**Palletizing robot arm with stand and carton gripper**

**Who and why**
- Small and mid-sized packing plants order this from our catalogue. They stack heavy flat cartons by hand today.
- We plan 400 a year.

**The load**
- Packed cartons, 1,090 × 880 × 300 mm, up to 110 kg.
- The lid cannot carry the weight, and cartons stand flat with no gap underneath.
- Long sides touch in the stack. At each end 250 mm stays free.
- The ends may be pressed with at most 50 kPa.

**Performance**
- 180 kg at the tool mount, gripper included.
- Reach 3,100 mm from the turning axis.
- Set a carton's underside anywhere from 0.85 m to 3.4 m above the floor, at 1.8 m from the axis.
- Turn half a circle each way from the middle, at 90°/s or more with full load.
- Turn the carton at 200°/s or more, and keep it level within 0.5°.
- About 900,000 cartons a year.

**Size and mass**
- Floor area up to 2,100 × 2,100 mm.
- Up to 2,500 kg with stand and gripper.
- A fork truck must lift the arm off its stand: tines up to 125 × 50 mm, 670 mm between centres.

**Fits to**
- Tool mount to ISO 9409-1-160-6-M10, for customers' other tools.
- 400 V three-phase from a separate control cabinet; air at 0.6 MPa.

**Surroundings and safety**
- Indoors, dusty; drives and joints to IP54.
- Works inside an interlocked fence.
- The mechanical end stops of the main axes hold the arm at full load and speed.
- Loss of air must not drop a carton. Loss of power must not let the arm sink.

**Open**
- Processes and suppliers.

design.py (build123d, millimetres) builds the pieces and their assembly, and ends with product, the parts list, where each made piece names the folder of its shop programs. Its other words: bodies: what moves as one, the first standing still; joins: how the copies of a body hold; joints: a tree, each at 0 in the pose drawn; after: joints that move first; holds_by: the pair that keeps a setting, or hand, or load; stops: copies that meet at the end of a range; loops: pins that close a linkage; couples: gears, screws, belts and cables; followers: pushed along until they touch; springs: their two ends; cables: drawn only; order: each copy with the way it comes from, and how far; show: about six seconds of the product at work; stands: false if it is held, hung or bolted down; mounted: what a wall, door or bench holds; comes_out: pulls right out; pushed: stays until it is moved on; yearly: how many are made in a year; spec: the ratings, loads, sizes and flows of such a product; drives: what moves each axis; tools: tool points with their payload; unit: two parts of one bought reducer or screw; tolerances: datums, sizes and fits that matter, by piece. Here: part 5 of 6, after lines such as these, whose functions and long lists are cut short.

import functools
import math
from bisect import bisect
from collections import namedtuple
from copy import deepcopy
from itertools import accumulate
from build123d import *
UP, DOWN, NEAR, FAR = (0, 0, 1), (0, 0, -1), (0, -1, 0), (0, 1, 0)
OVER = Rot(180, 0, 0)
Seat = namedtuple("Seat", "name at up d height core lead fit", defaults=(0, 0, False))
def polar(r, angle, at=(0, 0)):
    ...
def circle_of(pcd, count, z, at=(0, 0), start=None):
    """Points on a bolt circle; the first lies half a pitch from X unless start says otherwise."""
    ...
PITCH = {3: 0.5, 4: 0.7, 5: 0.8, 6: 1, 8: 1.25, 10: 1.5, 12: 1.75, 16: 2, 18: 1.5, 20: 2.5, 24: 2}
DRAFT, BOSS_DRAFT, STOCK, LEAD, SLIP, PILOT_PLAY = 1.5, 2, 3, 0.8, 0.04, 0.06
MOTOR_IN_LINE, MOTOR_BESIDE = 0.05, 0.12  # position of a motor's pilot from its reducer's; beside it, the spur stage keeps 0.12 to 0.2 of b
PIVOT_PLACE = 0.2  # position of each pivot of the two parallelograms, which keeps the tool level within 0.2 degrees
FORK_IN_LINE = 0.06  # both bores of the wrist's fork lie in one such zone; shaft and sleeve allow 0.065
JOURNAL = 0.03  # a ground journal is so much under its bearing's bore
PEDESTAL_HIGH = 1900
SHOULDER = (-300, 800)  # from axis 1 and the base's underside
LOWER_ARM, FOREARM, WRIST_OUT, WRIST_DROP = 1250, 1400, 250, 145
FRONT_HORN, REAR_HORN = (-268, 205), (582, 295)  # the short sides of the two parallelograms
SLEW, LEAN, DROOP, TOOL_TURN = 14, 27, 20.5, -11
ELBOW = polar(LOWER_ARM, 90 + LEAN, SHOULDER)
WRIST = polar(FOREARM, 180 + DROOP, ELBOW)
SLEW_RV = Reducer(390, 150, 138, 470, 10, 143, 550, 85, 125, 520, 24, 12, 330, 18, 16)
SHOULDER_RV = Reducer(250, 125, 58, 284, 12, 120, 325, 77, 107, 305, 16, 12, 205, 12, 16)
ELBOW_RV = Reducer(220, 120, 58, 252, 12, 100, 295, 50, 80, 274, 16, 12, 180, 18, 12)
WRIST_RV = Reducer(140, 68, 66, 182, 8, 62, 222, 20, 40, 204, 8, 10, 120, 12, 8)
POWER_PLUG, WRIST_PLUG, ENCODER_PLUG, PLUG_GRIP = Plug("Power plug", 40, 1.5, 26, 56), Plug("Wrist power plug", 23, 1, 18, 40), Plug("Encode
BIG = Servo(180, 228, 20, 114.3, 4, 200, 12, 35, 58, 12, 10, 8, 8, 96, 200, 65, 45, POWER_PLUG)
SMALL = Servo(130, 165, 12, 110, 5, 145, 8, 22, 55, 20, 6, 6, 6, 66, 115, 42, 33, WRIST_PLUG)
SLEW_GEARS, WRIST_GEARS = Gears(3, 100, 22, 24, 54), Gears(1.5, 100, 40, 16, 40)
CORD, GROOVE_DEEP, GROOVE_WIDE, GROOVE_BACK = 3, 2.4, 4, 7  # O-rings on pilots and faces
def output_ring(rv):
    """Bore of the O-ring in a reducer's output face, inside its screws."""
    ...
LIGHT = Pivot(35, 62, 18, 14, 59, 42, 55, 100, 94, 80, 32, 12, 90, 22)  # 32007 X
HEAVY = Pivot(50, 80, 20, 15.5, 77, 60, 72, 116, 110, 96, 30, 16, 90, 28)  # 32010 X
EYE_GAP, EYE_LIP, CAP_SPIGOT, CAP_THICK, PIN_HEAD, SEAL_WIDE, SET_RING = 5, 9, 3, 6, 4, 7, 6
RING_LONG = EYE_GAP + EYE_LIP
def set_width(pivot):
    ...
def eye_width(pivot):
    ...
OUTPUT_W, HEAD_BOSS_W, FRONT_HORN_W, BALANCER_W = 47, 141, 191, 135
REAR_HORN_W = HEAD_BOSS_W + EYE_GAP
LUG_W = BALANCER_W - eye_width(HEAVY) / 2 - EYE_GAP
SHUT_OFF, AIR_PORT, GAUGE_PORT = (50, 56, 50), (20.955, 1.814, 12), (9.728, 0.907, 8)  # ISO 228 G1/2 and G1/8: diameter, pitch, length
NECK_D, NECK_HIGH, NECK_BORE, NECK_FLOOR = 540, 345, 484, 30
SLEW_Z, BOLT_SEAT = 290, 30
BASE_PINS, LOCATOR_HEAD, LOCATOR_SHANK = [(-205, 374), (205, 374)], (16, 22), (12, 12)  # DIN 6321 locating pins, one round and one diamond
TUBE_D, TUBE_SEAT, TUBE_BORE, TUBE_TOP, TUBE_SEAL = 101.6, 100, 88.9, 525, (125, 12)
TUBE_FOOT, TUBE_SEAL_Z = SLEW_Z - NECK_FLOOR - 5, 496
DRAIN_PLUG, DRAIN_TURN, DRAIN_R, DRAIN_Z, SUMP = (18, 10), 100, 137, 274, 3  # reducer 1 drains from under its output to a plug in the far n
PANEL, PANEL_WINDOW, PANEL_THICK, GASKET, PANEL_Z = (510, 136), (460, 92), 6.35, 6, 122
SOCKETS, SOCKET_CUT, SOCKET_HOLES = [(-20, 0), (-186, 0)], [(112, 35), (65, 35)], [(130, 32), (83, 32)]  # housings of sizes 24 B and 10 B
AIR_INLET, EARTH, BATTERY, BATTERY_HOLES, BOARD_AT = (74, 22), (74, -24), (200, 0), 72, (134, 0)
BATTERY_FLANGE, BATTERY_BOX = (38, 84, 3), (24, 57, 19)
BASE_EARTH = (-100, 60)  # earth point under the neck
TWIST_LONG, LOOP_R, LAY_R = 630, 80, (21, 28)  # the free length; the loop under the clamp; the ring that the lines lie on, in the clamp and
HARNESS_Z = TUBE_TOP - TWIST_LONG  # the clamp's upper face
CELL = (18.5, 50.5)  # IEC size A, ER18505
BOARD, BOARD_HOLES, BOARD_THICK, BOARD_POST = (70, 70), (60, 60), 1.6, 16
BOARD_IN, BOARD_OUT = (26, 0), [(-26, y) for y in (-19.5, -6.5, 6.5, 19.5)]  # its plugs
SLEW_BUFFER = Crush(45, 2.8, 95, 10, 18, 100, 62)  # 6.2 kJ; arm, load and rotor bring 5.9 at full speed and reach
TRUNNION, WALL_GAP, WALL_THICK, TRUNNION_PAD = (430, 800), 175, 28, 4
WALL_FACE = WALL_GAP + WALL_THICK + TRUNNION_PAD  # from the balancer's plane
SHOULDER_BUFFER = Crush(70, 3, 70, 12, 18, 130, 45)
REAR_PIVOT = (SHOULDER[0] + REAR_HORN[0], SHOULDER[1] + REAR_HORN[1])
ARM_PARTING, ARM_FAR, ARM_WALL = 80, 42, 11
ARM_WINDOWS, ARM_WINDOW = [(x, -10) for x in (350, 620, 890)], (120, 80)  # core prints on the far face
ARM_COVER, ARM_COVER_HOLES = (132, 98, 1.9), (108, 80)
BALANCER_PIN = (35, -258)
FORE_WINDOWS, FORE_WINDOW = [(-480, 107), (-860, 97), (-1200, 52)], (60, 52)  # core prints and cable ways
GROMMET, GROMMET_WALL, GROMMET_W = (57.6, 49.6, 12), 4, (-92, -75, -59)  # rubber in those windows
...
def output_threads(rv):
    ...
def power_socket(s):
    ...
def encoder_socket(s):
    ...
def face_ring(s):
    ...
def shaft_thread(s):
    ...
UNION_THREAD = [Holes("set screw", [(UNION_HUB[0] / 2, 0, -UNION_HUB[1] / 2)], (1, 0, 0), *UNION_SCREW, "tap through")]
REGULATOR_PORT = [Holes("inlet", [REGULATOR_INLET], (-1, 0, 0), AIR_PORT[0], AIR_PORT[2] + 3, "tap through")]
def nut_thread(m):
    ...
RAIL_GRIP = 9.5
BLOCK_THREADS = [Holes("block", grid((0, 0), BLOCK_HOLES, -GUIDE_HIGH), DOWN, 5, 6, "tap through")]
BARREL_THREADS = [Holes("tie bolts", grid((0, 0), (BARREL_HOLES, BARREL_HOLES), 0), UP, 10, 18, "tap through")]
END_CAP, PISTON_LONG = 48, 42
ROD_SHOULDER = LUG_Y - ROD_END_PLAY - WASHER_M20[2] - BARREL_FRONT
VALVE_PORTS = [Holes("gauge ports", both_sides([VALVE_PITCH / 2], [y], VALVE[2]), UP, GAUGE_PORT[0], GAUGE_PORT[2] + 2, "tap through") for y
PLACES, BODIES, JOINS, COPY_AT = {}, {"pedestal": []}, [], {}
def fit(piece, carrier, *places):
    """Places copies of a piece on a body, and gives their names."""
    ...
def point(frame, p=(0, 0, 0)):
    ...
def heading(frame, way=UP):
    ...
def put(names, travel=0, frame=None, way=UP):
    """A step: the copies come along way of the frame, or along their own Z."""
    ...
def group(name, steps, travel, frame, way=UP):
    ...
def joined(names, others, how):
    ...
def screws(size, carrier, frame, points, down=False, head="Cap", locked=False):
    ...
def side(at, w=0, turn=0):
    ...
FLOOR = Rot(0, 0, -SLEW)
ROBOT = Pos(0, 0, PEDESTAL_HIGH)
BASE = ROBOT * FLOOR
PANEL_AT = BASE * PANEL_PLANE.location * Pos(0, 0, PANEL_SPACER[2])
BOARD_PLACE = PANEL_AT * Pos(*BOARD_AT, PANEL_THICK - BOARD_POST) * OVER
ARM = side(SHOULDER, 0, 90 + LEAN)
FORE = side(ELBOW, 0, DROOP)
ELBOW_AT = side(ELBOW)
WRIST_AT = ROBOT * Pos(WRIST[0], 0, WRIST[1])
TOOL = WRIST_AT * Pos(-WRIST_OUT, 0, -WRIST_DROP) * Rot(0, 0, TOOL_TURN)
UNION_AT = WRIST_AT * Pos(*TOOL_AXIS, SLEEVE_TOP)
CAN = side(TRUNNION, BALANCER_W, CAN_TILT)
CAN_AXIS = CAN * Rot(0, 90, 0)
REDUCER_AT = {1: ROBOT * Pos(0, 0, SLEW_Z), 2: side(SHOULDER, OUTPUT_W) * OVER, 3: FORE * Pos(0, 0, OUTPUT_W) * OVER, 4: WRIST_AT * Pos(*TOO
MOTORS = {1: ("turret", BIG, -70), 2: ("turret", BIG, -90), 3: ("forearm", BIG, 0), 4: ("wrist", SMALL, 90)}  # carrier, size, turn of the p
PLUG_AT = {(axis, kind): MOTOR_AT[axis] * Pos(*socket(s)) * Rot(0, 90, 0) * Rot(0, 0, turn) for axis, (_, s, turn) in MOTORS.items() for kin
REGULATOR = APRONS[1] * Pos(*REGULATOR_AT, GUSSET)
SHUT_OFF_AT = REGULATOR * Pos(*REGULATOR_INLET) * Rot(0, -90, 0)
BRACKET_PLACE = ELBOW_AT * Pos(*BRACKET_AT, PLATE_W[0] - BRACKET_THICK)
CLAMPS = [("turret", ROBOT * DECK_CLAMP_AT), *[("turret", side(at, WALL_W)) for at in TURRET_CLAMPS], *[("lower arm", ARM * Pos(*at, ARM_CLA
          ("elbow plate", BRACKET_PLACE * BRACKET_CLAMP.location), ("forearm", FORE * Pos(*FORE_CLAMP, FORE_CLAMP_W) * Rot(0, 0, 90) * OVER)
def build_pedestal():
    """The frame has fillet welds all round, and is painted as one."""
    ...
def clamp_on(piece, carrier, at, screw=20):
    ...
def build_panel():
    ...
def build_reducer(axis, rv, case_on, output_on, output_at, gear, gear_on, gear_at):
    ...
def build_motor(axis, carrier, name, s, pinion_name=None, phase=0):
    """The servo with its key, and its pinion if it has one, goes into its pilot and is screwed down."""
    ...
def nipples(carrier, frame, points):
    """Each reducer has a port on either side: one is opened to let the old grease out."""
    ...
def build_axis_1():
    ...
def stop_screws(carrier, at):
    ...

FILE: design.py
def build_axis_2():
    rv, at = SHOULDER_RV, REDUCER_AT[2]
    adapter, covers = at * Pos(0, 0, rv.flange_to), [ARM * Pos(*p, ARM_FAR) * OVER for p in ARM_WINDOWS]
    arm = put(fit("Lower arm", "lower arm", ARM)) + [step for face in HORN_FACES for step in put(fit("Shoulder buffer", "lower arm", ARM * face), 25)]
    for end, place in zip(("closed", "open"), ARM_STOPS):
        block = ARM * place * Pos(0, 0, ARM_STOP_W) * Rot(0, 180, 0)
        stop = put(fit("Elbow stop", "lower arm", block)) + put(fit("Elbow buffer", "lower arm", *[block * Plane(p, z_dir=FAR).location for p in BUFFER_THREADS[0].points]), 15)
        arm += group(f"{end} stop", stop, 40, block) + stop_screws("lower arm", block)
    arm += put(fit("Arm cover", "lower arm", *covers), 5) + [step for at in covers for step in screws((5, 12), "lower arm", at, grid((0, 0), ARM_COVER_HOLES, ARM_COVER[2]), head="Button", locked=True)]
    return (group("reducer 2", build_reducer(2, rv, "turret", "lower arm", ARM * Pos(0, 0, OUTPUT_W) * OVER, "input gear", "rotor 2", at * Rot(0, 0, 90)), 120, at)
            + put(fit("Motor adapter", "turret", adapter), 80) + screws((12, 80), "turret", adapter, ADAPTER_HOLES[1].points) + nipples("turret", adapter, ADAPTER_PORTS[0].points)
            + build_motor(2, "turret", "Servo", BIG)
            + group("lower arm", arm, 100, ARM) + screws((16, 60), "lower arm", ARM, ARM_HOLES[0].points) + nipples("lower arm", ARM, [h.points[0] for h in ARM_PORTS]))


def set_rings(name, eye_on, host_on, at, travel):
    return put(fit(f"{name} outer ring", eye_on, at), travel) + put(fit(f"{name} inner ring", host_on, at), travel)


def eye_bearings(name, pivot, eye, eye_on, host_on, at):
    """Seal and bearing pair go into an eye; at is the face of the host, with Z toward the cap."""
    first, second = at * Pos(0, 0, RING_LONG), at * Pos(0, 0, RING_LONG + set_width(pivot)) * OVER
    steps = put(joined(fit(f"{name} seal", eye_on, at * Pos(0, 0, EYE_GAP + 1)), eye, "press"), 60, at)
    inner, outer = [put(joined(fit(f"{name} bearing cup", eye_on, place), eye, "press") + fit(f"{name} bearing cone", host_on, place), 60, at) for place in (first, second)]
    steps += inner + set_rings(name, eye_on, host_on, first * Pos(0, 0, pivot.width), 60) + outer
    return steps + put(fit(f"{name} seal ring", host_on, at), 30, way=DOWN)


def eye_pin(name, pivot, eye_on, host_on, at, turn, top=None):
    """The pin's screw draws the bearings' inner rings and the ring behind them against the host; the cap holds the outer rings."""
    top, face = top or RING_LONG + set_width(pivot), at * Pos(0, 0, EYE_GAP + eye_width(pivot)) * Rot(0, 0, turn)
    return (put(fit(f"{name} pin", host_on, at), 100) + screws((pivot.m, pivot.screw), host_on, at, [(0, 0, top + PIN_HEAD - pivot.sunk)], locked=True)
            + put(fit(f"{name} cap", eye_on, face), 20) + screws((5, 16), eye_on, face, circle_of(pivot.cap_pcd, 4, CAP_THICK), head="Button"))


def build_axis_3():
    rv, at, tip = ELBOW_RV, REDUCER_AT[3], FORE * Pos(*TIP)
    forearm, cover = fit("Forearm", "forearm", FORE), fit("Seal cover", "forearm", tip * Pos(0, 0, TIP_HALF))
    first, second = [joined(fit("Stub bearing cup", "forearm", p), forearm, "press") + fit("Stub bearing cone", "wrist", p) for p in (tip * Pos(0, 0, TIP_BEARINGS[0]), tip * Pos(0, 0, TIP_BEARINGS[1]) * OVER)]
    block, windows = FORE * Pos(*ELBOW_STOP_AT, STOP_PAD_W - STOP_SUNK), [FORE * Pos(*p, w) for p, w in zip(FORE_WINDOWS, GROMMET_W)]
    steps = (put(forearm) + group("reducer 3", build_reducer(3, rv, "forearm", "lower arm", ARM * Pos(*HEAD, OUTPUT_W) * OVER, "input gear", "rotor 3", at * Rot(0, 0, 180)), 140, FORE)
             + screws((12, 50), "forearm", at, circle_of(rv.case_pcd, rv.case_n, rv.flange_from), True) + nipples("forearm", FORE * OVER, [(x, -y, -z) for x, y, z in FORE_PORTS[0].points])
             + build_motor(3, "forearm", "Servo", BIG) + put(fit("Elbow stop", "forearm", block), 30) + stop_screws("forearm", block)
             + put(joined(fit("Cable grommet", "forearm", *windows[:2]) + fit("Forearm plug", "forearm", windows[2]), forearm, "glue"), 20, way=DOWN)
             + put(joined(fit("Stub seal", "forearm", tip * Pos(0, 0, 1 - TIP_HALF)), forearm, "press"), 110) + put(first, 110, tip)
             + set_rings("Stub", "forearm", "wrist", tip * Pos(0, 0, TIP_SPACER[0] - SET_RING), 100)
             + put(fit("Outer spacer", "forearm", tip), 100) + put(fit("Inner spacer", "wrist", tip), 100) + put(second, 40, tip) + put(cover, 20)
             + screws((5, 16), "forearm", tip, circle_of(HEAVY.cap_pcd, 4, TIP_HALF + COVER_THICK), head="Button")
             + put(joined(fit("Stub seal", "forearm", tip * Pos(0, 0, TIP_HALF + COVER_THICK - 1) * OVER), cover, "press"), 20, tip))
    return group("forearm", steps, 60, FORE, DOWN) + screws((12, 50), "lower arm", ARM, ARM_HOLES[1].points)


def build_wrist():
    rv, at, pin, hub = WRIST_RV, REDUCER_AT[4], side(WRIST), UNION_AT * Rot(0, 0, TOOL_TURN)
    housing, flange = fit("Wrist housing", "wrist", WRIST_AT), fit("Tool flange", "flange", TOOL)
    lower = (put(flange) + nipples("flange", TOOL * FLANGE_PORT.location, [(0, 0, 0)])
             + put(joined(fit("Flange dowel", "flange", TOOL * Pos(FLANGE_PCD / 2, 0, -10)), flange, "press"), 30, way=DOWN))
    steps = (put(housing) + put(joined(fit("Sleeve seal", "wrist", WRIST_AT * Pos(*TOOL_AXIS, SLEEVE_SEAL_Z) * OVER), housing, "press"), 90)
             + group("reducer 4", build_reducer(4, rv, "wrist", "flange", at * Rot(0, 0, TOOL_TURN), "centre gear", "centre gear 4", at), 80, at, DOWN)
             + screws((10, 35), "wrist", at, circle_of(rv.case_pcd, rv.case_n, rv.flange_from), True) + group("tool flange", lower, 150, TOOL, DOWN)
             + screws((8, 25), "flange", TOOL, circle_of(rv.out_pcd, rv.out_n, FLANGE_SUNK), True) + nipples("wrist", WRIST_AT, WRIST_HOLES[2].points)
             + put(joined(fit("Cable sleeve", "flange", TOOL), flange, "press"), 140)
             + put(joined(fit("Union pin", "wrist", WRIST_AT * Pos(*UNION_PIN_HOLE[0].points[0]) * Pos(0, 0, -UNION_PIN_HOLE[0].depth)), housing, "press"), 20)
             + put(fit("Union rotor", "flange", hub) + fit("Union stator", "wrist", UNION_AT), 20)
             + put(fit("Union screw, thread lock", "flange", hub * Pos((SLEEVE_D + PRESS) / 2 + UNION_SCREW[1], 0, -UNION_HUB[1] / 2) * Rot(0, 90, 0)), 10)
             + build_motor(4, "wrist", "Wrist servo", SMALL, "Wrist pinion", 180 / WRIST_GEARS.pinion))
    cap = pin * Pos(0, 0, FORK_PAD)
    return (group("wrist", steps, 200, WRIST_AT, (-1, 0, 0)) + put(fit("Wrist shaft", "wrist", pin), 260, way=DOWN) + screws((5, 16), "wrist", pin, WRIST_SHAFT_HOLES[1].points, True, "Button")
            + put(fit("Shaft sleeve", "wrist", pin), 100) + put(fit("Shaft end plate", "wrist", pin), 40) + screws((12, 30), "wrist", pin, [(0, 0, SHAFT_END_W + 1 + SHAFT_WASHER)], locked=True)
            + put(fit("Stub cap", "wrist", cap), 20) + screws((5, 16), "wrist", cap, circle_of(HEAVY.cap_pcd, 4, CAP_THICK), head="Button"))


FRONT_PIVOTS = [("elbow plate", ELBOW_AT * Pos(*FRONT_HORN, FRONT_HORN_W)), ("wrist", side(WRIST) * Pos(*FRONT_HORN, FRONT_HORN_W))]

REAR_PIVOTS = [("turret", side(REAR_PIVOT, REAR_HORN_W) * OVER), ("elbow plate", ELBOW_AT * Pos(*REAR_HORN, REAR_HORN_W) * OVER)]


def build_levelling():
    hub, plate = side(ELBOW, HEAD_BOSS_W), fit("Elbow plate", "elbow plate", ELBOW_AT)
    fitted = put(plate) + put(fit("Levelling buffer", "elbow plate", ELBOW_AT * LEVEL_FACE), 20) + eye_bearings("Stub", HEAVY, plate, "elbow plate", "lower arm", hub)
    fitted += put(fit("Conduit bracket", "elbow plate", BRACKET_PLACE), 100, way=(0, 1, 0)) + screws((6, 20), "elbow plate", BRACKET_PLACE, [(*p, 0) for p in BRACKET_HOLES], True, locked=True)
    steps = group("elbow plate", fitted, 80, hub) + eye_pin("Stub", HEAVY, "elbow plate", "lower arm", hub, 0)
    for piece, carrier, pivots, turn, way in (("Bowed link", "bowed link", REAR_PIVOTS, 90 - LEAN, (0, -1, 0)), ("Front rod", "front rod", FRONT_PIVOTS, DROOP, UP)):
        place = pivots[0][1] * Pos(0, 0, EYE_GAP + EYE_HALF) * Rot(0, 0, turn)
        rod = fit(piece, carrier, place)
        steps += group(carrier, put(rod) + [s for host, at in pivots for s in eye_bearings("Link", LIGHT, rod, carrier, host, at)], 120, place, way)
        steps += [s for host, at in pivots for s in eye_pin("Link", LIGHT, carrier, host, at, turn)]
    return steps


def build_balancer():
    """The rod goes in from the front. A press holds the spring plate down while its screw goes in, and the cover is then welded on."""
    def along(x):
        return CAN_AXIS * Pos(0, 0, x)

    sides, pin, guide_at = (CAN, CAN * OVER), side(PIN_AT, LUG_W), along(LID_AT)
    can, guide = fit("Balancer can", "can", CAN), fit("Rod guide", "can", guide_at)
    lid, bosses = joined(fit("Can lid", "can", along(LID_AT)), can, "weld"), joined(fit("Can boss", "can", *sides), can, "weld")
    cartridge = (put(guide) + [step for at in (Pos(0, 0, FRONT_BUSH_Z + BUSH_LONG) * OVER, Pos(0, 0, GUIDE_LONG - BUSH_LONG)) for step in put(joined(fit("Rod bush", "can", guide_at * at), guide, "press"), 40)]
                 + put(joined(fit("Rod wiper", "can", guide_at), guide, "press"), 20, way=DOWN) + nipples("can", guide_at * GUIDE_PORT.location, [(0, 0, 0)]))
    steps = (put(can) + put(bosses[:1], 30) + put(bosses[1:], 30) + put(lid, 40, way=DOWN) + group("rod guide", cartridge, 250, CAN_AXIS, DOWN)
             + screws((6, 25), "can", guide_at, circle_of(GUIDE_PCD, 6, GUIDE_SUNK), True, locked=True))
    eye, ball = fit("Rod eye", "pull rod", CAN * Pos(-PIN_REACH, 0, 0)), side(PIN_AT, BALANCER_W)
    rod = (put(eye) + put(joined(fit("Eye bearing outer ring", "pull rod", ball), eye, "press") + fit("Eye bearing inner ring", "lower arm", ball), 60)
           + put(fit("Eye spacer", "lower arm", pin), 30, way=DOWN))
    for piece in ("Eye stud, thread lock", "Pull rod"):
        rod += put(fit(piece, "pull rod", along(EYE_FLAT - PIN_REACH)), 40)
    steps += (group("pull rod", rod, 700, CAN_AXIS, DOWN) + put(fit("Outer spring", "can", along(SPRING_AT)), 720) + put(fit("Inner spring", "can", along(SPRING_AT + SPRING_SEATS["inner"])), 720)
              + put(fit("Spring plate", "pull rod", along(PISTON_AT)), 130) + put(fit("Plate screw, thread lock", "pull rod", along(PISTON_AT + PLATE_SCREW_Z)), 130)
              + put(joined(fit("Can cover", "can", along(CAN_REAR)), can, "weld"), 20) + put(fit("Breather", "can", along(CAN_REAR + CAN_COVER)), 20))
    for frame, seat in zip(sides, bosses):
        at = frame * Pos(0, 0, BOSS_BALL_Z)
        steps += put(joined(fit("Trunnion bearing outer ring", "can", at), [seat], "glue") + fit("Trunnion bearing inner ring", "turret", at), 30)
    steps = group("balancer", steps, 800, CAN_AXIS)
    for frame in (side(TRUNNION, BALANCER_W), side(TRUNNION, BALANCER_W) * OVER):
        face = frame * Pos(0, 0, WALL_FACE)
        steps += put(fit("Trunnion", "turret", face), 80) + screws((8, 30), "turret", face, TRUNNION_HOLES[0].points)
    return steps + eye_pin("Eye", EYE, "pull rod", "lower arm", pin, CAN_TILT, EYE_PIN_TOP)


JAWS = {"far jaw": TOOL, "near jaw": TOOL * Rot(0, 0, 180)}
RAIL_Z = BEAM_Z - PROFILE[1] / 2
OUTWARD = Rot(-90, 0, 0)
VALVE_PLACE = TOOL * Pos(*VALVE_AT, -ADAPTER_PLATE[2]) * OVER


def build_jaw(jaw, at):
    """A frame of plates, screwed together with their milled edges on the saddle, with its pad, strips and sensor."""
    def across(y, z=0):
        return at * Pos(0, y, z) * SIDE_VIEW

    def sunk(place, points, down=False):
        return screws((5, 20), jaw, place, points, down, "Countersunk", locked=True)

    saddle_at = at * Pos(0, 0, SADDLE_Z)
    saddle, plate = fit("Jaw saddle", jaw, saddle_at), fit("Jaw plate", jaw, across(JAW_BACK))
    web_at, lug_at = [at * Pos(x, 0, 0) * Plane.YZ.location for x in (-WEB_X - JAW_SHEET, WEB_X)], across(LUG_Y + JAW_SHEET, CYLINDER_Z)
    ribs = fit("Lug rib", jaw, *[at * Pos(x, LUG_Y + JAW_SHEET, CYLINDER_Z) * Plane.YZ.location for x in (-LUG_RIB_X - JAW_SHEET, LUG_RIB_X)])
    frame = (put(saddle) + put(fit("Jaw lug", jaw, lug_at), 20, at) + put(ribs, 100, at) + sunk(lug_at, JAW_LUG_HOLES[0].points) + sunk(saddle_at, LUG_FEET, True)
             + put(fit("Jaw yoke", jaw, *[across(y + EDGE, SADDLE_Z) for y in BLOCKS]), 20, at, DOWN) + sunk(saddle_at, YOKE_SCREWS)
             + put(fit("Jaw web", jaw, *web_at), 80, at, DOWN) + sunk(saddle_at, WEB_SCREWS) + put(fit("Jaw tie", jaw, *[at * Pos(0, JAW_BACK, z) for z in TIES_Z]), 140, at, FAR)
             + screws((5, 20), jaw, web_at[0] * Pos(0, 0, -JAW_SHEET), WEB_HOLES[0].points, True, "Button", True) + screws((5, 20), jaw, web_at[1], WEB_HOLES[0].points, False, "Button", True)
             + put(plate, 80, at, NEAR) + sunk(across(JAW_BACK), JAW_HOLES[0].points)
             + put(fit("Jaw stay", jaw, across(JAW_BACK + JAW_SHEET), across(JAW_BACK) * Rot(0, 180, 0)), 150, at, FAR) + sunk(saddle_at, STAY_HEADS)
             + screws((5, 16), jaw, across(JAW_BACK + JAW_SHEET), STAY_SCREWS, True, "Button", True))
    sensor = at * Pos(0, JAW_BACK + TIE_DEEP, SENSOR_Z) * OUTWARD
    eye = put(fit("Sensor plate", jaw, sensor)) + put(fit("Carton sensor", jaw, sensor * Pos(0, 0, SENSOR_SHEET)), 60) + put(fit("Thin nut M16", jaw, sensor * OVER), 50)
    return (frame + put(joined(fit("Jaw pad", jaw, across(JAW_Y, PAD_Z)), plate, "glue"), 20)
            + put(fit("Rubbing strip", jaw, *[at * Pos(s * STRIP_AT[0], JAW_BACK, STRIP_AT[1]) * OUTWARD for s in (-1, 1)]), 20)
            + put(fit("Centre block", jaw, *[at * Pos(s * CENTRE_BLOCK_AT[0], JAW_BACK, CENTRE_BLOCK_AT[1]) * OUTWARD for s in (-1, 1)]), 20)
            + put(fit("Jaw buffer", jaw, *[at * Pos(s * JAW_BUFFER_X, JAW_BACK, STRIP_AT[1]) * OUTWARD for s in (-1, 1)]), 20)
            + screws((5, 12), jaw, across(JAW_BACK + STRIP[2]), STRIP_SCREWS, True, "Button", locked=True)
            + group(f"{jaw} sensor", eye, 60, sensor) + screws((5, 16), jaw, sensor, SENSOR_PLATE_HOLES[0].points))


def build_end_bar(jaw, at):
    along, face = at * Plane.YZ.location, at * OUTWARD * Pos(0, 0, PROFILE[0] / 2)
    bar, holes = fit("End bar", "flange", along), grid((0, 0), HOLE_PLATE_SCREWS, END_PLATE_THICK)
    steps = (put(bar) + put(fit("Slot nut M5", "flange", *[face * Pos(x, y) * Rot(0, 0, 90) for x, y, _ in holes]), 300, along)
             + put(fit("Hole plate", "flange", face), 10) + screws((5, 12), "flange", face, holes, head="Button", locked=True))
    for end in (along, along * OVER):
        steps += put(joined(fit("Profile cap", "flange", end * Pos(0, 0, END_BAR_LONG / 2)), bar, "press"), 15)
    return (group(f"{jaw} end bar", steps, 20, face) + put(fit("Corner plate", "flange", *[face * Rot(0, 0, a) * Pos(BEAM_AT, 0) for a in (0, 180)]), 10)
            + screws((8, 60), "flange", face, [(x, y, END_PLATE_THICK) for x in (-BEAM_AT, BEAM_AT) for y in CORES], head="Button"))


def build_gripper():
    beams = fit("Gripper beam", "flange", *[TOOL * Pos(x, 0, BEAM_Z) * SIDE_VIEW for x in (-BEAM_AT, BEAM_AT)])
    steps = (put(fit("Gripper plate", "flange", TOOL)) + put(beams, 20, TOOL, DOWN)
             + put(fit("Slot nut M8", "flange", *[TOOL * Pos(x, y, -ADAPTER_PLATE[2]) for x, y in BEAM_SCREWS]), 1000, TOOL, FAR) + screws((8, 25), "flange", TOOL, GRIPPER_PLATE_HOLES[1].points))
    for jaw, at in JAWS.items():
        rails = [at * Pos(x, RAIL_FROM, RAIL_Z) for x in (-BEAM_AT, BEAM_AT)]
        steps += put(fit("Slot nut M5", "flange", *[r * Pos(0, y, 0) * OVER for r in rails for y in RAIL_HOLES]), RAIL[2] + 20, at, FAR)
        for rail in rails:
            steps += put(fit("Guide rail", "flange", rail), 20, way=DOWN) + screws((5, 20), "flange", rail, [(0, y, -RAIL_GRIP) for y in RAIL_HOLES], True)
            steps += put(fit("Guide block", jaw, *[rail * Pos(0, y - RAIL_FROM, 0) for y in BLOCKS]), RAIL[2], at, FAR)
        piston_at, bridge_at = at * Pos(0, BARREL_FRONT, CYLINDER_Z) * OUTWARD, at * Pos(0, BARREL_OUT[jaw], 0)
        barrel_at = piston_at * Pos(0, 0, BARREL_OUT[jaw])
        bridge = fit("Cylinder bridge", "flange", bridge_at * Pos(0, BARREL_FRONT + BRIDGE_THICK, CYLINDER_Z) * SIDE_VIEW)
        drive = put(fit("Cylinder barrel", "flange", barrel_at) + fit("Cylinder piston", jaw, piston_at)) + put(bridge, 120, barrel_at) + screws((10, 35), "flange", barrel_at, BRIDGE_HOLES[0].points)
        steps += group(f"{jaw} cylinder", drive, 130, at)
        for s in (-1, 1):
            flank = bridge_at * Pos(s * END_BAR_LONG / 2, BRIDGE_Y, BEAM_Z) * Rot(0, s * 90, 0) * Rot(0, 0, 90)
            steps += (put(joined(fit("Bridge dowel", "flange", flank * Pos(0, 0, -BRIDGE_DOWEL[1])), bridge, "press"), 70) + put(fit("Spreader plate", "flange", flank), 10)
                      + screws((8, 70), "flange", flank, SPREADER_HOLES[0].points, locked=True))
        spool_at = piston_at * Pos(0, 0, ROD_SHOULDER + WASHER_M20[2])
        steps += put(fit("Washer M20", jaw, piston_at * Pos(0, 0, ROD_SHOULDER)), 50)
        steps += [{"group": jaw, "steps": build_jaw(jaw, at)}, {"put": [f"@{jaw}"], "path": [[45 * v for v in heading(at, FAR)], [0, 0, -110]]}]
        steps += screws((5, 14), jaw, at * Pos(0, 0, SADDLE_Z), BLOCK_SCREWS, True, locked=True)
        steps += put(fit("Rod spool", jaw, spool_at), 45) + put(fit("Rod nut, thread lock", jaw, spool_at * Pos(0, 0, SPOOL_LONG)), 40)
        steps += build_end_bar(jaw, at * Pos(0, (BEAM_LONG + PROFILE[0]) / 2, BEAM_Z))
    steps += put(fit("Valve block", "flange", VALVE_PLACE), 80) + screws((6, 20), "flange", TOOL * Pos(0, 0, -ADAPTER_PLATE[2] - 8), VALVE_SCREWS, True)
    for piece, ports in zip(("Pressure switch", "Bleed valve"), VALVE_PORTS):
        steps += put(fit(piece, "flange", *[VALVE_PLACE * Pos(*p) for p in ports.points]), 15)
    steps += put(fit("Centring ring", "flange", TOOL), 20)
    return group("gripper", steps, 60, TOOL, DOWN) + screws((10, 35), "flange", TOOL, circle_of(FLANGE_PCD, 6, -ADAPTER_PLATE[2]), True)


def plug_of(axis, kind):
    return MOTORS[axis][1].plug if kind == "Power" else ENCODER_PLUG


def build_dress():
    steps = [step for carrier, at in CLAMPS for step in clamp_on("Conduit clamp", carrier, at, 16 if carrier == "elbow plate" else 20)]
    steps += clamp_on("Wrist cable clamp", "wrist", WRIST_AT * WRIST_CLAMP_PLACE) + clamp_on("Motor lead clamp", "turret", ROBOT * LEAD_CLAMP_AT)
    for (axis, kind), at in PLUG_AT.items():
        steps += put(fit(plug_of(axis, kind).piece, MOTORS[axis][0], at), PLUG_GRIP + 15)
    return steps


ORDER = (build_pedestal() + build_axis_1() + build_panel() + build_axis_2() + build_axis_3() + build_wrist() + build_balancer() + build_levelling() + build_dress() + build_gripper()
         + put(fit("Carton", "carton", TOOL * Pos(0, 0, CARTON_TOP)), 320, way=DOWN))


def copies(piece, shape):
    return [place * shape for place in PLACES[piece]]


# ======== The harness

TWIST_RATED = 360
ROBOT_LINES = {"motor": (14, "shielded PUR servo cable 4 x 2.5 + 2 x 1 mm2"), "wrist motor": (11, "shielded PUR servo cable 4 x 1.5 + 2 x 0.75 mm2"),
               "encoder": (7, "shielded PUR encoder cable, three pairs"), "gripper": (7, "shielded PUR field bus and 24 V cable"), "air": (10, "PU air hose, 10 bar")}


def via(carrier, frame, *points, way=None):
    """Points of a cable's way on one body; without a way, the cable follows its neighbours."""
    return [[carrier, point(frame, p), way and heading(frame, way)] for p in points]


def cable(d, stations, finish="black rubber", **more):
    places, through = [Vector(p) for _, p, _ in stations], []
    for k, (carrier, p, way) in enumerate(stations):
        legs = [(b - a).normalized() for a, b in zip(places[max(k - 1, 0):k + 1], places[max(k, 1):k + 2])]
        through.append([carrier, p, way or [round(v, 4) for v in sum(legs, Vector()).normalized()]])
    return {"d": d, "finish": finish, "through": through, **more}


def robot_line(kind, stations, finish="black rubber"):
    """One of the ten lines that twist in axis 1."""
    d, name = ROBOT_LINES[kind]
    return cable(d, stations, finish, name=f"{name}, for robots, rated for torsion of +-{TWIST_RATED} degrees a metre")


def clamped(k, way, along=0):
    return via(*CLAMPS[k], (way * along, 0, CONDUIT_CLAMP.high), way=(way, 0, 0))


CONDUIT = cable(CONDUIT_D, clamped(0, -1, -25) + clamped(0, -1, 15) + via("turret", ROBOT, (385, 62, 486), (420, -130, 455), (478, -290, 515)) + clamped(2, -1) + clamped(1, -1)
                + via("turret", ROBOT, (-65, -365, 612)) + via("lower arm", ROBOT, (-215, -305, 722)) + clamped(3, 1) + clamped(4, 1) + via("lower arm", ROBOT, (-789, -256, 1829))
                + via("elbow plate", ROBOT, (-900, -345, 2017), (-1005, -365, 2205)) + clamped(5, -1) + via("forearm", ROBOT, (-1253, 70, 2396), (-1386, 300, 2308)) + clamped(6, -1) + clamped(6, -1, 25), "black plastic")


def in_conduit(angle, r=12.5):
    """The way of one of the five lines that lie side by side in the conduit, or of the air hose that is strapped to its outside."""
    across, stations = Vector(UP), via("turret", ROBOT, (78 - 9 * math.sin(math.radians(angle)), 50 - 9 * math.sin(math.radians(-angle)), 622 + 12 * math.cos(math.radians(angle))))
    for carrier, p, way in CONDUIT["through"]:
        across = (across - Vector(way) * across.dot(Vector(way))).normalized()
        stations += via(carrier, Plane(p, across, way).location, (*polar(r, angle), 0), way=UP)
    return stations


def from_panel(at, depth, angle):
    """From the back of the panel down into the pedestal, round a loop into the harness clamp, and free from there up axis 1, where the lines twist; they lie straight in the middle of its range."""
    (x, y), top = (polar(r, angle) for r in LAY_R)
    under = HARNESS_Z - CLAMP_WIDE
    return (via("pedestal", PANEL_AT, (*at, -depth), way=DOWN) + via("pedestal", BASE, ((x - at[0]) / 2, 190 - 2.5 * y, 10))
            + via("pedestal", BASE, (x, 2 * LOOP_R - y, under), way=DOWN) + via("pedestal", BASE, (x, LOOP_R, under - LOOP_R + y), way=NEAR)
            + via("pedestal", BASE, (x, y, under), (x, y, HARNESS_Z), way=UP) + via("turret", ROBOT, (*top, TUBE_TOP), way=UP))


def from_socket(k, offset, angle):
    return from_panel((SOCKETS[k][0] + offset, SOCKETS[k][1] - 5), SOCKET_BACK, angle)


def into_plug(axis, kind):
    plug = plug_of(axis, kind)
    return via(MOTORS[axis][0], PLUG_AT[axis, kind], (plug.out, 0, plug.elbow), way=(-1, 0, 0))


def round_motor_1(aside, up):
    """From the cable tube to the clamp on the deck, where twist and pull end, and on behind motor 1."""
    return (via("turret", ROBOT, (66 + aside / 2, 62 - aside, 585 + up), (120 + aside, 122 - aside / 2, 560 + up))
            + via("turret", ROBOT * LEAD_CLAMP_AT, *[(u, aside, WRIST_CLAMP.high + up) for u in (15, -15)], way=(-1, 0, 0))
            + via("turret", ROBOT, (85 + aside / 2, 292 + aside, 566 + up), (-40, 305 + aside, 610 + 2 * up)))


def to_wrist(lane):
    """In at the forearm's first grommet, out at its second, and in a loop past the wrist pivot to the clamp on the wrist."""
    fore, (first, second, _) = FORE * Pos(0, lane, 0), FORE_WINDOWS
    return (via("forearm", fore, (-375, 45, -152), (-445, 86, -128), (first[0], first[1] + 1, -86), (-570, 108, -36), (-790, 98, -26), (*second, -69), (-930, 80, -122))
            + via("forearm", FORE * Pos(0, 0.6 * lane, -lane), (-1160, -10, -140)) + via("wrist", WRIST_AT * Pos(0, 0, lane), (-10, 170, -45))
            + via("wrist", WRIST_AT * WRIST_CLAMP_PLACE, *[(u, -lane, WRIST_CLAMP.high) for u in (15, -15)], way=(-1, 0, 0)) + via("wrist", WRIST_AT * Pos(0, 0, lane), (-205, 150, 66)))


def to_union(x):
    return via("wrist", UNION_AT, (x, 85, UNION_PORT + 14)) + via("wrist", UNION_AT, (x, UNION_D / 2 - 1, UNION_PORT), way=NEAR)


def to_valves(x):
    """From the union's rotor down the middle of axis 4; it all turns with the gripper."""
    return (via("flange", TOOL, (0, x, WRIST_DROP + SLEEVE_TOP), (0, x, -12), way=DOWN) + via("flange", TOOL, (VALVE_AT[0] + 36, x, -58), way=(-1, 0, 0)))


def gripper_lines(jaw, s):
    """Two hoses and the reed switches' lead to a cylinder; the lead of the jaw's sensor, which runs in a sleeve along the top of a beam; and the pressure switch's lead."""
    x, y, port, front = VALVE_AT[0], s * VALVE[1] / 2, -BARREL[0] / 2, BARREL_FRONT + BARREL_OUT[jaw]
    hoses = [cable(8, via("flange", TOOL, (x + u, y, -45), way=(0, s, 0)) + via("flange", TOOL, (x + u, s * (end - 55), CYLINDER_Z), way=(0, s, 0)) + via("flange", TOOL, (port, s * end, CYLINDER_Z), way=(1, 0, 0)), HOSE)
             for u, end in ((-19, front - END_CAP / 2), (19, front - BARREL[1] + END_CAP / 2))]
    reeds = via("flange", TOOL, (x + 26, y, -64), way=(0, s, 0)) + via("flange", TOOL, (-30, s * (front - BARREL[1]), CYLINDER_Z - 30), way=(0, s, 0))
    window, back = [v / 2 for v in PLATE_WINDOWS], JAW_BACK + TIE_DEEP + SENSOR_SHEET + 7
    along = via("flange", TOOL, (BEAM_AT + 12, s * 380, -8), (BEAM_AT + 12, s * 620, -8), way=(0, s, 0))
    sensor = (via("flange", TOOL, (x + 10, y, -26), way=(0, s, 0)) + via("flange", TOOL, (-window[0], s * (window[1] - 35), -18), (20 - window[0], s * (window[1] + 20), 8), (100, s * 230, 8))
              + along + via("flange", TOOL, (160, s * 705, -4), (100, s * 712, -130), (60, s * 730, -230))
              + via(jaw, TOOL, (0, s * back, -310), (0, s * back, SENSOR_Z + 23), way=DOWN))
    u, top = s * VALVE_PITCH / 2, VALVE[2] + SWITCH[1]
    pressure = (via("flange", VALVE_PLACE, (u, SWITCH_Y, top), way=UP) + via("flange", VALVE_PLACE, (2 * u, SWITCH_Y, top + 20), way=(s, 0, 0))
                + via("flange", VALVE_PLACE, (3 * u, SWITCH_Y, top), (3 * u, SWITCH_Y + 6, 52), way=DOWN) + via("flange", VALVE_PLACE, (u + s * 17, SWITCH_Y + 6, 30), way=(-s, 0, 0)))
    return [*hoses, cable(4, reeds), cable(5, sensor), cable(15, along, "black plastic"), cable(4, pressure)]


def battery_lead(k, at):
    y = 2.5 * k + 5
    return cable(2.4, via("pedestal", BOARD_PLACE, (*at, BOARD_THICK), way=UP) + via("pedestal", PANEL_AT, (AIR_INLET[0], y, -36), (SOCKETS[0][0], y, -24), (SOCKETS[1][0] + 50, y, -30), way=(-1, 0, 0))
                 + via("pedestal", PANEL_AT, (SOCKETS[1][0] + 8 * k - 12, y, -SOCKET_BACK), way=UP), "red plastic")


# The controller, with its four servo drives, brake outputs, I/O and the stop button that cuts the drives, stands in its own cabinet; the harness ends at the two sockets.
# Rails:  400 V three-phase from the drives, 17 A (42 A peak) to each of motors 1 to 3 and 6 A (17 A peak) to motor 4, by the power socket;
#         24 V 5 A from the cabinet's brake supply, by the power socket;  5 V 0.6 A from the drives' encoder ports, and 24 V 1 A from the I/O supply, by the signal socket;
#         3.6 V 0.3 mA from the battery, by the fused battery board, which keeps the encoders' turns while the cabinet is off;  air at 6 bar from the regulator.
# Motor and brake 1, 2, 3:  drive and brake output 1, 2, 3, by a 14 mm cable each (4 x 2.5 mm2 with earth, 2 x 1 mm2).
# Motor and brake 4:        drive and brake output 4, by the 11 mm cable (4 x 1.5 mm2 with earth, 2 x 0.75 mm2).
# Encoder 1 to 4:           the encoder port of its drive, by a 7 mm cable each (pairs for 5 V, data and battery).
# Earth:                    from the power socket to the panel and on to the base, and by each motor's earth core to the casting that carries it.
# Two valves, four reed switches, two pressure switches, two carton sensors:  the valve block's I/O module, and from there the cabinet's field bus, by the 7 mm gripper cable.
# The controller lifts only while both cylinders have 4 bar on their closing side, and sets the carton down if either falls below; 110 kg needs 2.5 bar in the swing.
# For service the shut-off valve dumps the supply and is padlocked, and the two bleed valves let out what the check valves hold.
# That cable and the air hose cross axis 4 by the rotary union. On axis 1 the lines are clamped with the turret at zero, and their arches over the deck are the slack that the twist takes up.
HOSE, SOCKET_BACK = "#f0501e plastic", 16 - PANEL_THICK
CABLES = [
    CONDUIT,
    robot_line("motor", from_socket(0, 9, 80) + round_motor_1(-8, -4) + into_plug(1, "Power")),
    robot_line("encoder", from_socket(1, -10, 45) + round_motor_1(-5, 9) + via("turret", ROBOT, (-100, 292, 720)) + into_plug(1, "Encoder")),
    robot_line("motor", from_socket(0, 27, 120) + round_motor_1(8, -4) + into_plug(2, "Power")),
    robot_line("encoder", from_socket(1, 10, 155) + round_motor_1(5, 9) + into_plug(2, "Encoder")),
    robot_line("motor", from_socket(0, -27, 325) + in_conduit(180) + via("forearm", FORE, (-305, 20, -140), (-200, 0, -155)) + into_plug(3, "Power")),
    robot_line("encoder", from_socket(1, 0, 5) + in_conduit(240) + via("forearm", FORE, (-305, 30, -165), (-190, 10, -290)) + into_plug(3, "Encoder")),
    robot_line("wrist motor", from_socket(0, -9, 260) + in_conduit(120) + to_wrist(4) + into_plug(4, "Power")),
    robot_line("encoder", from_socket(1, -20, 290) + in_conduit(60) + to_wrist(13) + into_plug(4, "Encoder")),
    robot_line("gripper", from_socket(1, 20, 195) + in_conduit(300) + to_wrist(-5) + to_union(-6)),
    robot_line("air", from_panel(AIR_INLET, 22 - PANEL_THICK, 228) + in_conduit(330, 39) + to_wrist(-13) + to_union(6), "black plastic"),
    cable(7, to_valves(-6)), cable(10, to_valves(6), "black plastic"),
    *gripper_lines("far jaw", 1), *gripper_lines("near jaw", -1),
    *[battery_lead(k, at) for k, at in enumerate(BOARD_OUT)],
    *[cable(1.6, via("pedestal", PANEL_AT, (BATTERY[0], -pole * (CELL[1] / 2 + 1), PANEL_THICK - BATTERY_BOX[2]), way=DOWN) + via("pedestal", PANEL_AT, (BATTERY[0] - 20, -pole * 15, -42))
            + via("pedestal", BOARD_PLACE, (BOARD_IN[0], 1.25 * pole, BOARD_THICK), way=DOWN), finish) for pole, finish in ((1, "red plastic"), (-1, "black plastic"))],
    cable(4, via("pedestal", PANEL_AT, (SOCKETS[0][0] + 36, -14, -SOCKET_BACK), way=DOWN) + via("pedestal", PANEL_AT, (SOCKETS[0][0] + 54, -32, -34)) + via("pedestal", PANEL_AT, (EARTH[0] - 6, EARTH[1], -2.5), way=(1, 0, 0)), "#9ac02c plastic"),
    cable(4, via("pedestal", PANEL_AT, (EARTH[0] + 6, EARTH[1], -2.5), way=(0.3, 0, -1)) + via("pedestal", BASE, (-100, 170, 200))
          + via("pedestal", BASE, (BASE_EARTH[0], BASE_EARTH[1] + 6, SLEW_Z - NECK_FLOOR - 2.5), way=NEAR), "#9ac02c plastic"),
    cable(10, via("pedestal", REGULATOR, (35, -50, 38), way=(1, 0, 0)) + via("pedestal", BASE, (520, 150, -260), (530, 470, -170), (330, 570, -20), (20, 520, 140))
          + via("pedestal", PANEL_AT, (*AIR_INLET, 22 + PANEL_THICK), way=DOWN), HOSE),
    cable(10, via("pedestal", SHUT_OFF_AT, (0, 0, SHUT_OFF[2]), way=UP) + via("pedestal", FLOOR, (510, -420, PEDESTAL_HIGH - 400), (515, -420, 900), (560, -380, 150)) + via("pedestal", FLOOR, (680, -250, 5), way=(1, 1, 0)), HOSE),
]

# ======== The pieces' materials, and the names under which the rest is bought

YELLOW, GREY, PALE, BLACK = "#f5a50f paint", "#5a5c62 paint", "#d2d2c4 paint", "black paint"

MADE = {
    ("mild steel S235", PALE): ["Post", "Post cap", "Pedestal top", "Foot plate", "Apron", "Foot gusset"],
    ("cast iron", GREY): ["Base"],
    ("cast iron", YELLOW): ["Motor adapter"],
    ("ductile iron", YELLOW): ["Turret", "Lower arm"],
    ("aluminium A356", YELLOW): ["Forearm", "Elbow plate", "Front rod", "Bowed link", "Wrist housing"],  # heat-treated to T6 by the foundry, before machining
    ("structural steel S355", YELLOW): ["Balancer can", "Can lid", "Can boss", "Can cover"],
    ("aluminium 6061-T6", YELLOW): ["Link cap", "Stub cap", "Seal cover"],
    ("aluminium 6061-T6", BLACK): ["Eye cap"],
    ("alloy steel 42CrMo4", "blackened steel"): ["Link pin", "Stub pin", "Eye pin", "Wrist shaft", "Trunnion"],
    ("steel C45", "blackened steel"): ["Link seal ring", "Stub seal ring", "Inner spacer", "Outer spacer", "Shaft sleeve", "Shaft end plate", "Tool flange", "Cable tube", "Cable sleeve", "Rod eye", "Eye spacer", "Centring ring", "Stop slider", "Rod spool"],
    ("ductile iron", "steel"): ["Spring plate"],
    ("structural steel S355", "blackened steel"): ["Rod guide"],
    ("case-hardening steel 16MnCr5", "steel"): ["Slew pinion", "Wrist pinion"],
    ("hardened shaft steel", "chrome"): ["Pull rod"],
    ("phosphor bronze", "bronze"): ["Rod bush"],
    ("spring steel", BLACK): ["Outer spring", "Inner spring"],
    ("mild steel S235", GREY): ["Connector panel"],
    ("structural steel S355", GREY): ["Stop cover"],
    ("steel C45", YELLOW): ["Elbow stop"],
    ("mild steel S235", BLACK): ["Conduit bracket"],
    ("steel DC01", YELLOW): ["Arm cover"],
    ("foam", "black rubber"): ["Panel gasket"],
    ("rubber NBR", "black rubber"): ["Jaw pad", "Cable grommet", "Forearm plug"],
    ("FR4", "green plastic"): ["Battery board"],
    ("aluminium 6063-T6", "aluminium"): ["Gripper beam", "End bar"],
    ("aluminium 6061-T6", "aluminium"): ["Gripper plate", "Cylinder bridge", "Spreader plate", "Jaw saddle", "Jaw web", "Jaw tie", "Jaw stay", "Jaw lug", "Lug rib", "Jaw yoke"],
    ("aluminium 6061-T6", GREY): ["Jaw plate"],
    ("aluminium 5052-H32", "aluminium"): ["Sensor plate", "Corner plate", "Hole plate"],
    ("acetal (POM)", "white plastic"): ["Rubbing strip"],
    ("acetal (POM)", "dark grey plastic"): ["Centre block"],
    ("mild steel S235", "zinc steel"): ["Harness hanger"],
}
PIECES = {name: {"folder": name.lower().replace(" ", "_"), "material": material, "finish": finish} for (material, finish), names in MADE.items() for name in names}


def tapped(groups, pitch=None):
    return [{"male": False, "d": h.d, "pitch": pitch or PITCH[h.d], "from": list(p), "to": list(Vector(p) - Vector(h.up) * h.depth)} for h in groups for p in h.points]


def male(d, pitch, z0, z1):
    return [{"male": True, "d": d, "pitch": pitch, "from": [0, 0, z0], "to": [0, 0, z1]}]


def female(d, pitch, z0, z1):
    return [{**male(d, pitch, z0, z1)[0], "male": False}]


def socket_thread(plug, at):
    return [{"male": True, "d": plug.d, "pitch": plug.pitch, "from": list(at), "to": [at[0] - PLUG_GRIP - 3, *at[1:]]}]


def buy(piece, name, grams, finish="steel", material="steel", threads=None):
    PIECES[piece] = {"bought": name, "finish": finish, "material": material, "grams": grams, **({"threads": threads} if threads else {})}


for piece in PLACES:
    if " screw M" in piece:
        PIECES[piece] = {"bought": {"Cap": "ISO4762 ", "Button": "ISO7380 ", "Countersunk": "ISO10642 "}[piece.split()[0]] + piece.split(",")[0].split()[-1]}
for piece, name in {"Standoff": f"STANDOFF M3x{BOARD_POST}", "Thin nut M16": "ISO4035 M16x1.5", "Rod nut, thread lock": "ISO4035 M20x1.5", "Washer M20": "ISO7089 M20", "Washer M12": "ISO7089 M12", "Flange dowel": "ISO2338 10x24",
                    "Bridge dowel": "ISO2338 10x60", "Union pin": "ISO2338 6x35", "Union screw, thread lock": "ISO4026 M4x6"}.items():
    PIECES[piece] = {"bought": name}
for axis, rv, name, gear, kilograms in (
        (1, SLEW_RV, "hollow cycloidal reducer RV-500C, 37.34:1, 4900 N m, with main bearings", "centre gear", (66, 88, 14)),
        (2, SHOULDER_RV, "cycloidal reducer RV-500N, 159:1, 4900 N m, with main bearings", "input gear", (21, 36, 1.4)),
        (3, ELBOW_RV, "cycloidal reducer RV-380N, 139:1, 3724 N m, with main bearings", "input gear", (15, 29, 1.3)),
        (4, WRIST_RV, "hollow cycloidal reducer RV-50C, 32.54:1, 490 N m, with main bearings", "centre gear", (8, 6.6, 2.4))):
    buy(f"Reducer {axis} case", name, 1000 * kilograms[0], "blackened steel")
    buy(f"Reducer {axis} output", name, 1000 * kilograms[1], threads=tapped(output_threads(rv)))
    buy(f"Reducer {axis} {gear}", name, 1000 * kilograms[2])
    PIECES[f"Reducer {axis} O-ring"] = {"bought": f"ORING {rv.case_d - 5}x{CORD}"}
    PIECES[f"Reducer {axis} output O-ring"] = {"bought": f"ORING {output_ring(rv)}x{CORD}"}
for piece, s, name, grams in (("Servo", BIG, "AC servo motor 400 V 5.5 kW, 35 N m, 3000 rpm, with 24 V brake 72 N m and 23-bit absolute encoder", (15500, 8500, 4500, 500, 21)),
                              ("Wrist servo", SMALL, "AC servo motor 400 V 2 kW, 9.5 N m, 3500 rpm, with 24 V brake 16 N m and 23-bit absolute encoder", (5200, 2400, 1600, 300, 8))):
    buy(f"{piece} stator", name, grams[0], BLACK, threads=socket_thread(s.plug, power_socket(s)))
    buy(f"{piece} rotor", name, grams[1], threads=tapped(shaft_thread(s)))
    buy(f"{piece} brake", name, grams[2], BLACK)
    buy(f"{piece} encoder", name, grams[3], "black plastic", "aluminium", socket_thread(ENCODER_PLUG, encoder_socket(s)))
    buy(f"{piece} key", f"parallel key DIN 6885 A {s.key} x {s.key_high} x {4 * s.key_high + 4}", grams[4])
    PIECES[f"{piece} O-ring"] = {"bought": f"ORING {face_ring(s)}x{CORD}"}
for piece, p, number, grams in (("Link", LIGHT, 32007, 220), ("Stub", HEAVY, 32010, 370)):
    for part_name, share in (("cone", 0.6), ("cup", 0.4)):
        buy(f"{piece} bearing {part_name}", f"tapered roller bearing {number} X, {p.bore} x {p.outer} x {p.width}, one of a matched DB set", grams * share)
    for which in ("inner", "outer"):
        buy(f"{piece} {which} ring", f"{which} spacer ring of the matched DB set, ground to its preload", grams / 10)
    buy(f"{piece} seal", f"radial shaft lip seal {p.ring_d} x {p.seal_d} x {SEAL_WIDE} NBR", 15, "black rubber", "rubber NBR")
buy("Tube seal", "radial shaft lip seal 100 x 125 x 12 NBR", 70, "black rubber", "rubber NBR")
buy("Sleeve seal", "radial shaft lip seal 45 x 62 x 8 NBR", 18, "black rubber", "rubber NBR")
buy("Slew pinion washer", "shaft end washer 9 x 45 x 3", 36)
buy("Wrist pinion washer", "shaft end washer 6.6 x 30 x 3", 16)
for piece, b, grams in (("Trunnion", TRUNNION_BALL, 320), ("Eye", EYE_BALL, 560)):
    for which in ("inner", "outer"):
        buy(f"{piece} bearing {which} ring", f"spherical plain bearing GE {b.bore} UK-2RS, {b.bore} x {b.outer} x {b.width}, PTFE fabric, sealed", grams / 2)
buy("Rod wiper", "rod wiper 38.1 x 57.15 x 7.9, NBR in a press-in case", 25, "black rubber", "rubber NBR")
buy("Eye stud, thread lock", "stud bolt DIN 976-1 B M24 x 2 x 60, class 10.9, rolled thread", 190, "blackened steel", threads=male(ROD_M, PITCH[ROD_M], -EYE_STUD[0], EYE_STUD[1]))
buy("Plate screw, thread lock", "hexagon screw ISO 8676 M24 x 2 x 45, class 10.9", 275, "blackened steel", threads=male(ROD_M, PITCH[ROD_M], 0, -PLATE_SCREW[2]))
buy("Breather", "breather plug M18 x 1.5 with sintered disc", 35, "brass", "brass", male(JACK_M, PITCH[JACK_M], 0, -10))
buy("Drain plug", "screw plug DIN 906 M18 x 1.5, taper thread with sealant", 15, "zinc steel", threads=male(DRAIN_PLUG[0], PITCH[DRAIN_PLUG[0]], 0, -DRAIN_PLUG[1]))
buy("Grease nipple", "grease nipple DIN 71412 A M10, taper thread", 8, "zinc steel", threads=male(10, 1.5, 2, -8))
for piece, b, grams in (("Slew buffer", SLEW_BUFFER, 340), ("Shoulder buffer", SHOULDER_BUFFER, 510), ("Elbow buffer", ELBOW_BUFFER, 50), ("Levelling buffer", LEVEL_BUFFER, 80)):
    buy(piece, f"single-use crash buffer, folding steel tube {b.d} x {b.high}, {b.force} kN over {b.stroke} mm, with thread-locked stud M{b.m}", grams, "blackened steel", threads=male(b.m, PITCH[b.m], 0, -b.stud))
buy("Jaw buffer", "polyurethane stop buffer 30 x 8, 92 Shore A, with stud M6", 16, "black rubber", "polyurethane", male(JAW_BUFFER.m, PITCH[JAW_BUFFER.m], 0, -JAW_BUFFER.stud))
buy("Tube guard", "push-in edge guard for an 89 mm bore, TPU", 30, "black rubber", "rubber")
for kind, form in (("Round", "B"), ("Diamond", "C")):
    buy(f"{kind} locating pin", f"locating pin DIN 6321 {form} {LOCATOR_HEAD[0]}, hardened and ground", 40)
buy("Conduit clamp", "conduit clamp for 48 mm corrugated conduit", 60, "black plastic", "PA6-GF30")
buy("Harness clamp", "stand-off clamp with rubber lining, for a 56 mm bundle", 110, "black plastic", "PA6-GF30")
for piece in ("Wrist cable clamp", "Motor lead clamp"):
    buy(piece, "cable clamp with rubber insert for four lines", 55, "black plastic", "PA6-GF30")
buy("Panel spacer", "spacer sleeve 5.3 x 10 x 4", 1.8, "zinc steel")
buy("Power socket", "heavy-duty connector, size 24 B bulkhead housing, modular, 500 V, 70 A on 9 poles, 20 A on 3, 8 brake poles and earth", 520, "grey paint", "aluminium")
buy("Signal socket", "heavy-duty connector, size 10 B bulkhead housing, 42 poles, 250 V 10 A", 240, "grey paint", "aluminium")
for plug, rating, grams in ((POWER_PLUG, "6 poles, 630 V 70 A", 380), (WRIST_PLUG, "6 poles, 630 V 30 A", 110), (ENCODER_PLUG, "8 poles, 60 V 3 A", 55)):
    buy(plug.piece, f"keyed angle plug M{plug.d}, {rating}", grams, "black plastic", "zinc", female(plug.d, plug.pitch, -PLUG_GRIP, 0))
buy("Air union", "push-in bulkhead union for 10 mm hose, M16 x 1.5", 45, "nickel", "brass", male(16, 1.5, 0, -22))
for part_name, grams in (("rotor", 180), ("stator", 320)):
    buy(f"Union {part_name}", "rotary union for 10 mm air hose, 10 bar, with slip ring, 8 ways 24 V 2 A", grams, "black paint", "aluminium", tapped(UNION_THREAD) if part_name == "rotor" else None)
buy("Earth lug", "ring terminal M6, 2.5 mm2", 1.2, "tin", "copper")
buy("Battery holder", "panel clip holder for one A cell, with spring contacts, two leads and plug", 24, "black plastic", "ABS")
buy("Battery lid", "sealed lid of the panel holder", 10, "black plastic", "ABS")
buy("Encoder battery", "primary lithium cell ER18505, 3.6 V 4 Ah", 30, "white plastic")
buy("Air regulator", "filter regulator G1/2 with gauge and bracket, 10 bar", 650, "aluminium", "aluminium", tapped(REGULATOR_PORT, AIR_PORT[1]))
buy("Shut-off valve", "lockable 3/2 shut-off and dump valve G1/2 with silencer, 10 bar", 330, "black paint", "aluminium", male(*AIR_PORT[:2], 0, -AIR_PORT[2]))
buy("Shim", "laminated peel shim 17 x 36 x 2, in leaves of 0.05", 12, material="stainless steel")
for m in (5, 8):
    buy(f"Slot nut M{m}", f"T-slot nut, slot 8, M{m}", 14, "zinc steel", threads=tapped(nut_thread(m)))
buy("Profile cap", "push-in end cap for profile 40 x 80", 10, "light grey plastic", "PA6")
buy("Guide rail", "profile rail HSR20, size 20, 340 long", 780)
buy("Guide block", "profile rail block HSR20R, size 20", 250, threads=tapped(BLOCK_THREADS))
CYLINDER = "pneumatic cylinder ISO 15552, bore 100, stroke 50, 6 bar, with two reed switches"
buy("Cylinder barrel", CYLINDER, 3100, "aluminium", "aluminium", tapped(BARREL_THREADS))
buy("Cylinder piston", CYLINDER, 1150, "chrome", threads=male(20, 1.5, ROD_SHOULDER, ROD_SHOULDER + 40))
buy("Valve block", "valve block, two 5/2 solenoid valves 24 V 2 W, with check valves, a 5 bar reducing plate for the near jaw and input module", 700, "grey plastic", "aluminium", tapped(VALVE_PORTS, GAUGE_PORT[1]))
buy("Pressure switch", "pressure switch G1/8, 1 to 10 bar, set to 4 bar, 24 V 0.5 W, with lead", 60, "black plastic", "aluminium", male(*GAUGE_PORT[:2], 0, -GAUGE_PORT[2]))
buy("Bleed valve", "push-button residual pressure release valve G1/8, 10 bar", 25, "nickel", "brass", male(*GAUGE_PORT[:2], 0, -GAUGE_PORT[2]))
buy("Carton sensor", "diffuse photoelectric sensor 24 V 1 W, M16 x 1.5 barrel", 80, "black plastic", "PBT-GF30", male(16, 1.5, 0, -50))
buy("Carton", "packed carton 880 x 1090 x 300", 60000, "#b98a5e paint", "card")
PIECES["Carton"]["prop"] = True


def middle_of(seat):
    return list(Vector(seat.at) + Vector(seat.up) * seat.height / 2)


def on_rim(seat, height, out=0):
    return list(Plane(seat.at, z_dir=seat.up).from_local_coords((seat.d / 2 + out, 0, height)))


def bored_to_h7(seats, face=None, bore=None, places=None):
    """The pilots of reducers and motors, and the seats of bearings, seals and pins. Those named in places have a position from the first face and bore of the given names."""
    face, bore = (next((s for s in seats if s.name == name), None) for name in (face, bore))
    position = lambda s: {"position": places[s.name]} if s is not bore and s.name in (places or {}) else {}
    drawing = {"general": "ISO 2768-mK", "features": [{"at": middle_of(s), "d": s.d, "size": "H7", "ra": 1.6, **position(s)} for s in seats if s.fit]}
    if places:
        drawing["datums"] = [on_rim(face, 0, (bore.d - face.d) / 4), on_rim(bore, bore.height / 2)]
    return drawing


def with_limits(*rounds):
    """Diameters about Z, each with a place along it and its limits."""
    return {"general": "ISO 2768-mK", "features": [{"at": [0, 0, z], "d": round(d, 3), "size": size, "ra": ra} for d, z, size, ra in rounds]}


def ground_to_length(section):
    r = sum(p[0] for p in section) / len(section)
    return {"general": "ISO 2768-mK", "datums": [[r, 0, TIP_SPACER[0]]], "features": [{"at": [r, 0, TIP_SPACER[1]], "place": 0.005}]}


LINK_SEATS = {name: [s for at in eyes for s in bearing_eye(LIGHT, at, EYE_HALF)[0]] for name, eyes in (("Front rod", ROD_EYES), ("Bowed link", BOW_EYES))}
FLANGE_SEATS = [Seat("tool pilot", (0, 0, FLANGE_PILOT[1]), DOWN, *FLANGE_PILOT, fit=True), Seat("reducer pilot", (0, 0, FLANGE_THICK), UP, WRIST_RV.out_d, FLANGE_RIM, fit=True)]
FLANGE_SEATS += [Seat("sleeve seat", (0, 0, FLANGE_PILOT[1]), UP, SLEEVE_D, FLANGE_THICK - FLANGE_PILOT[1], fit=True)]
GEARED, ON_EYE = ("reducer face", "reducer pilot"), ("cap face", "bearing seat")
PIVOTS = dict.fromkeys(("bearing seat", "pin pilot", "head pilot", "cheek bore"), PIVOT_PLACE)
TOLERANCES = {
    **{name: bored_to_h7(seats) for name, seats in (("Base", BASE_SEATS), ("Rod eye", EYE_SEATS), ("Tool flange", FLANGE_SEATS), ("Gripper plate", GRIPPER_PLATE_SEATS))},
    **{name: bored_to_h7(seats, *ON_EYE, PIVOTS) for name, seats in {"Elbow plate": PLATE_SEATS, **LINK_SEATS}.items()},
    "Turret": bored_to_h7(TURRET_SEATS, *GEARED, {"motor pilot": MOTOR_BESIDE, **PIVOTS}),
    "Motor adapter": bored_to_h7(ADAPTER_SEATS, *GEARED, {"motor pilot": MOTOR_IN_LINE}),
    "Lower arm": bored_to_h7(ARM_SEATS, "hub face", "hub pilot", PIVOTS),
    "Forearm": bored_to_h7(FORE_SEATS, *GEARED, {"motor pilot": MOTOR_IN_LINE, **PIVOTS}),
    "Wrist housing": bored_to_h7(WRIST_SEATS, *GEARED, {"motor pilot": MOTOR_BESIDE, "fork bore": FORK_IN_LINE, **PIVOTS}),
    "Inner spacer": ground_to_length(INNER_SPACER), "Outer spacer": ground_to_length(OUTER_SPACER),
    **{f"{name} pin": with_limits((p.bore - JOURNAL, RING_LONG, "js5", 0.8)) for name, p in (("Link", LIGHT), ("Stub", HEAVY), ("Eye", EYE))},
    "Wrist shaft": with_limits((HEAVY.bore - JOURNAL, 0, "js5", 0.8), (HEAVY.ring_d - SLIP, -FORK_HALF, "js5", 0.4)),
    "Shaft sleeve": with_limits((HEAVY.bore + 0.02, FORK_HALF, "H7", 1.6), (HEAVY.ring_d - SLIP, FORK_HALF, "js5", 0.4)),
    "Trunnion": with_limits((TRUNNION_BALL.bore - JOURNAL, TRUNNION_SHOULDER - 10, "js5", 0.8), (TRUNNION_D - SLIP, TRUNNION_SHOULDER / 2, "js6", 0.8)),
    "Cable tube": with_limits((TUBE_SEAT + TUBE_PRESS, TUBE_SEAL_Z, "js6", 0.4)), "Cable sleeve": with_limits((SLEEVE_D + PRESS, WRIST_DROP / 2, "js6", 0.4)),
    "Can boss": with_limits((TRUNNION_BALL.outer + BOSS_BOND, BOSS_BALL_Z, "H8", 3.2)),
    "Can lid": with_limits((GUIDE_PILOT, LID_THICK + SPRING_STEP[1], "H8", 1.6), (LID_SPIGOT[0], LID_THICK - LID_SPIGOT[1] / 2, "h10", 3.2)),
    "Rod guide": with_limits((GUIDE_PILOT - 2 * PILOT_PLAY, LID_THICK, "js8", 1.6), *[(BUSH_D, z, "H7", 1.6) for z in (FRONT_BUSH_Z + BUSH_LONG / 2, GUIDE_LONG - BUSH_LONG / 2)], (WIPER[0], WIPER[1], "H8", 1.6)),
    "Rod bush": with_limits((BUSH_D + PRESS, BUSH_LONG / 2, "js7", 1.6), (ROD_D + 0.16, BUSH_LONG / 2, "H8", 1.6)),
}


def hinge(name, on, moves, frame, **more):
    return {"name": name, "type": "hinge", "on": on, "moves": moves, "at": point(frame), "axis": heading(frame), **more}


def pin_reach(lean):
    turn = 90 + lean + math.degrees(math.atan2(BALANCER_PIN[1], BALANCER_PIN[0]))
    return math.dist(polar(math.hypot(*BALANCER_PIN), turn, SHOULDER), TRUNNION)


def wrist_to(out, up):
    """Axes 2 and 3 with the wrist moved so far out and up from where it is drawn."""
    x, z = SHOULDER[0] - WRIST[0] + out, WRIST[1] - SHOULDER[1] + up
    opening = math.acos((LOWER_ARM ** 2 + FOREARM ** 2 - x * x - z * z) / (2 * LOWER_ARM * FOREARM))
    lean = math.atan2(x, z) - math.asin(FOREARM * math.sin(opening) / math.hypot(x, z))
    return {"axis 2": round(math.degrees(lean) - LEAN, 2), "axis 3": round(OPENING - math.degrees(opening), 2)}


OPENING = 90 + LEAN - DROOP
SLEW_RATIO, SHOULDER_RATIO, ELBOW_RATIO, WRIST_RATIO = 37.34, 159, 139, 32.54  # input turns to one of the output, both counted against the case, which carries the motor
JAW_RANGES = {jaw: [out - JAW_SHUT, out + JAW_OPEN] for jaw, out in BARREL_OUT.items()}
SET_DOWN = 320  # the gripper lifts this far to clear a carton that it has set down
SHORTEST_REACH = TRUNNION[0] - SHOULDER[0] - math.hypot(*BALANCER_PIN)

if __name__ == "__main__":
    assembly = Compound(children=[
        *copies("Foot plate", make_foot_plate()),  # Foot plate
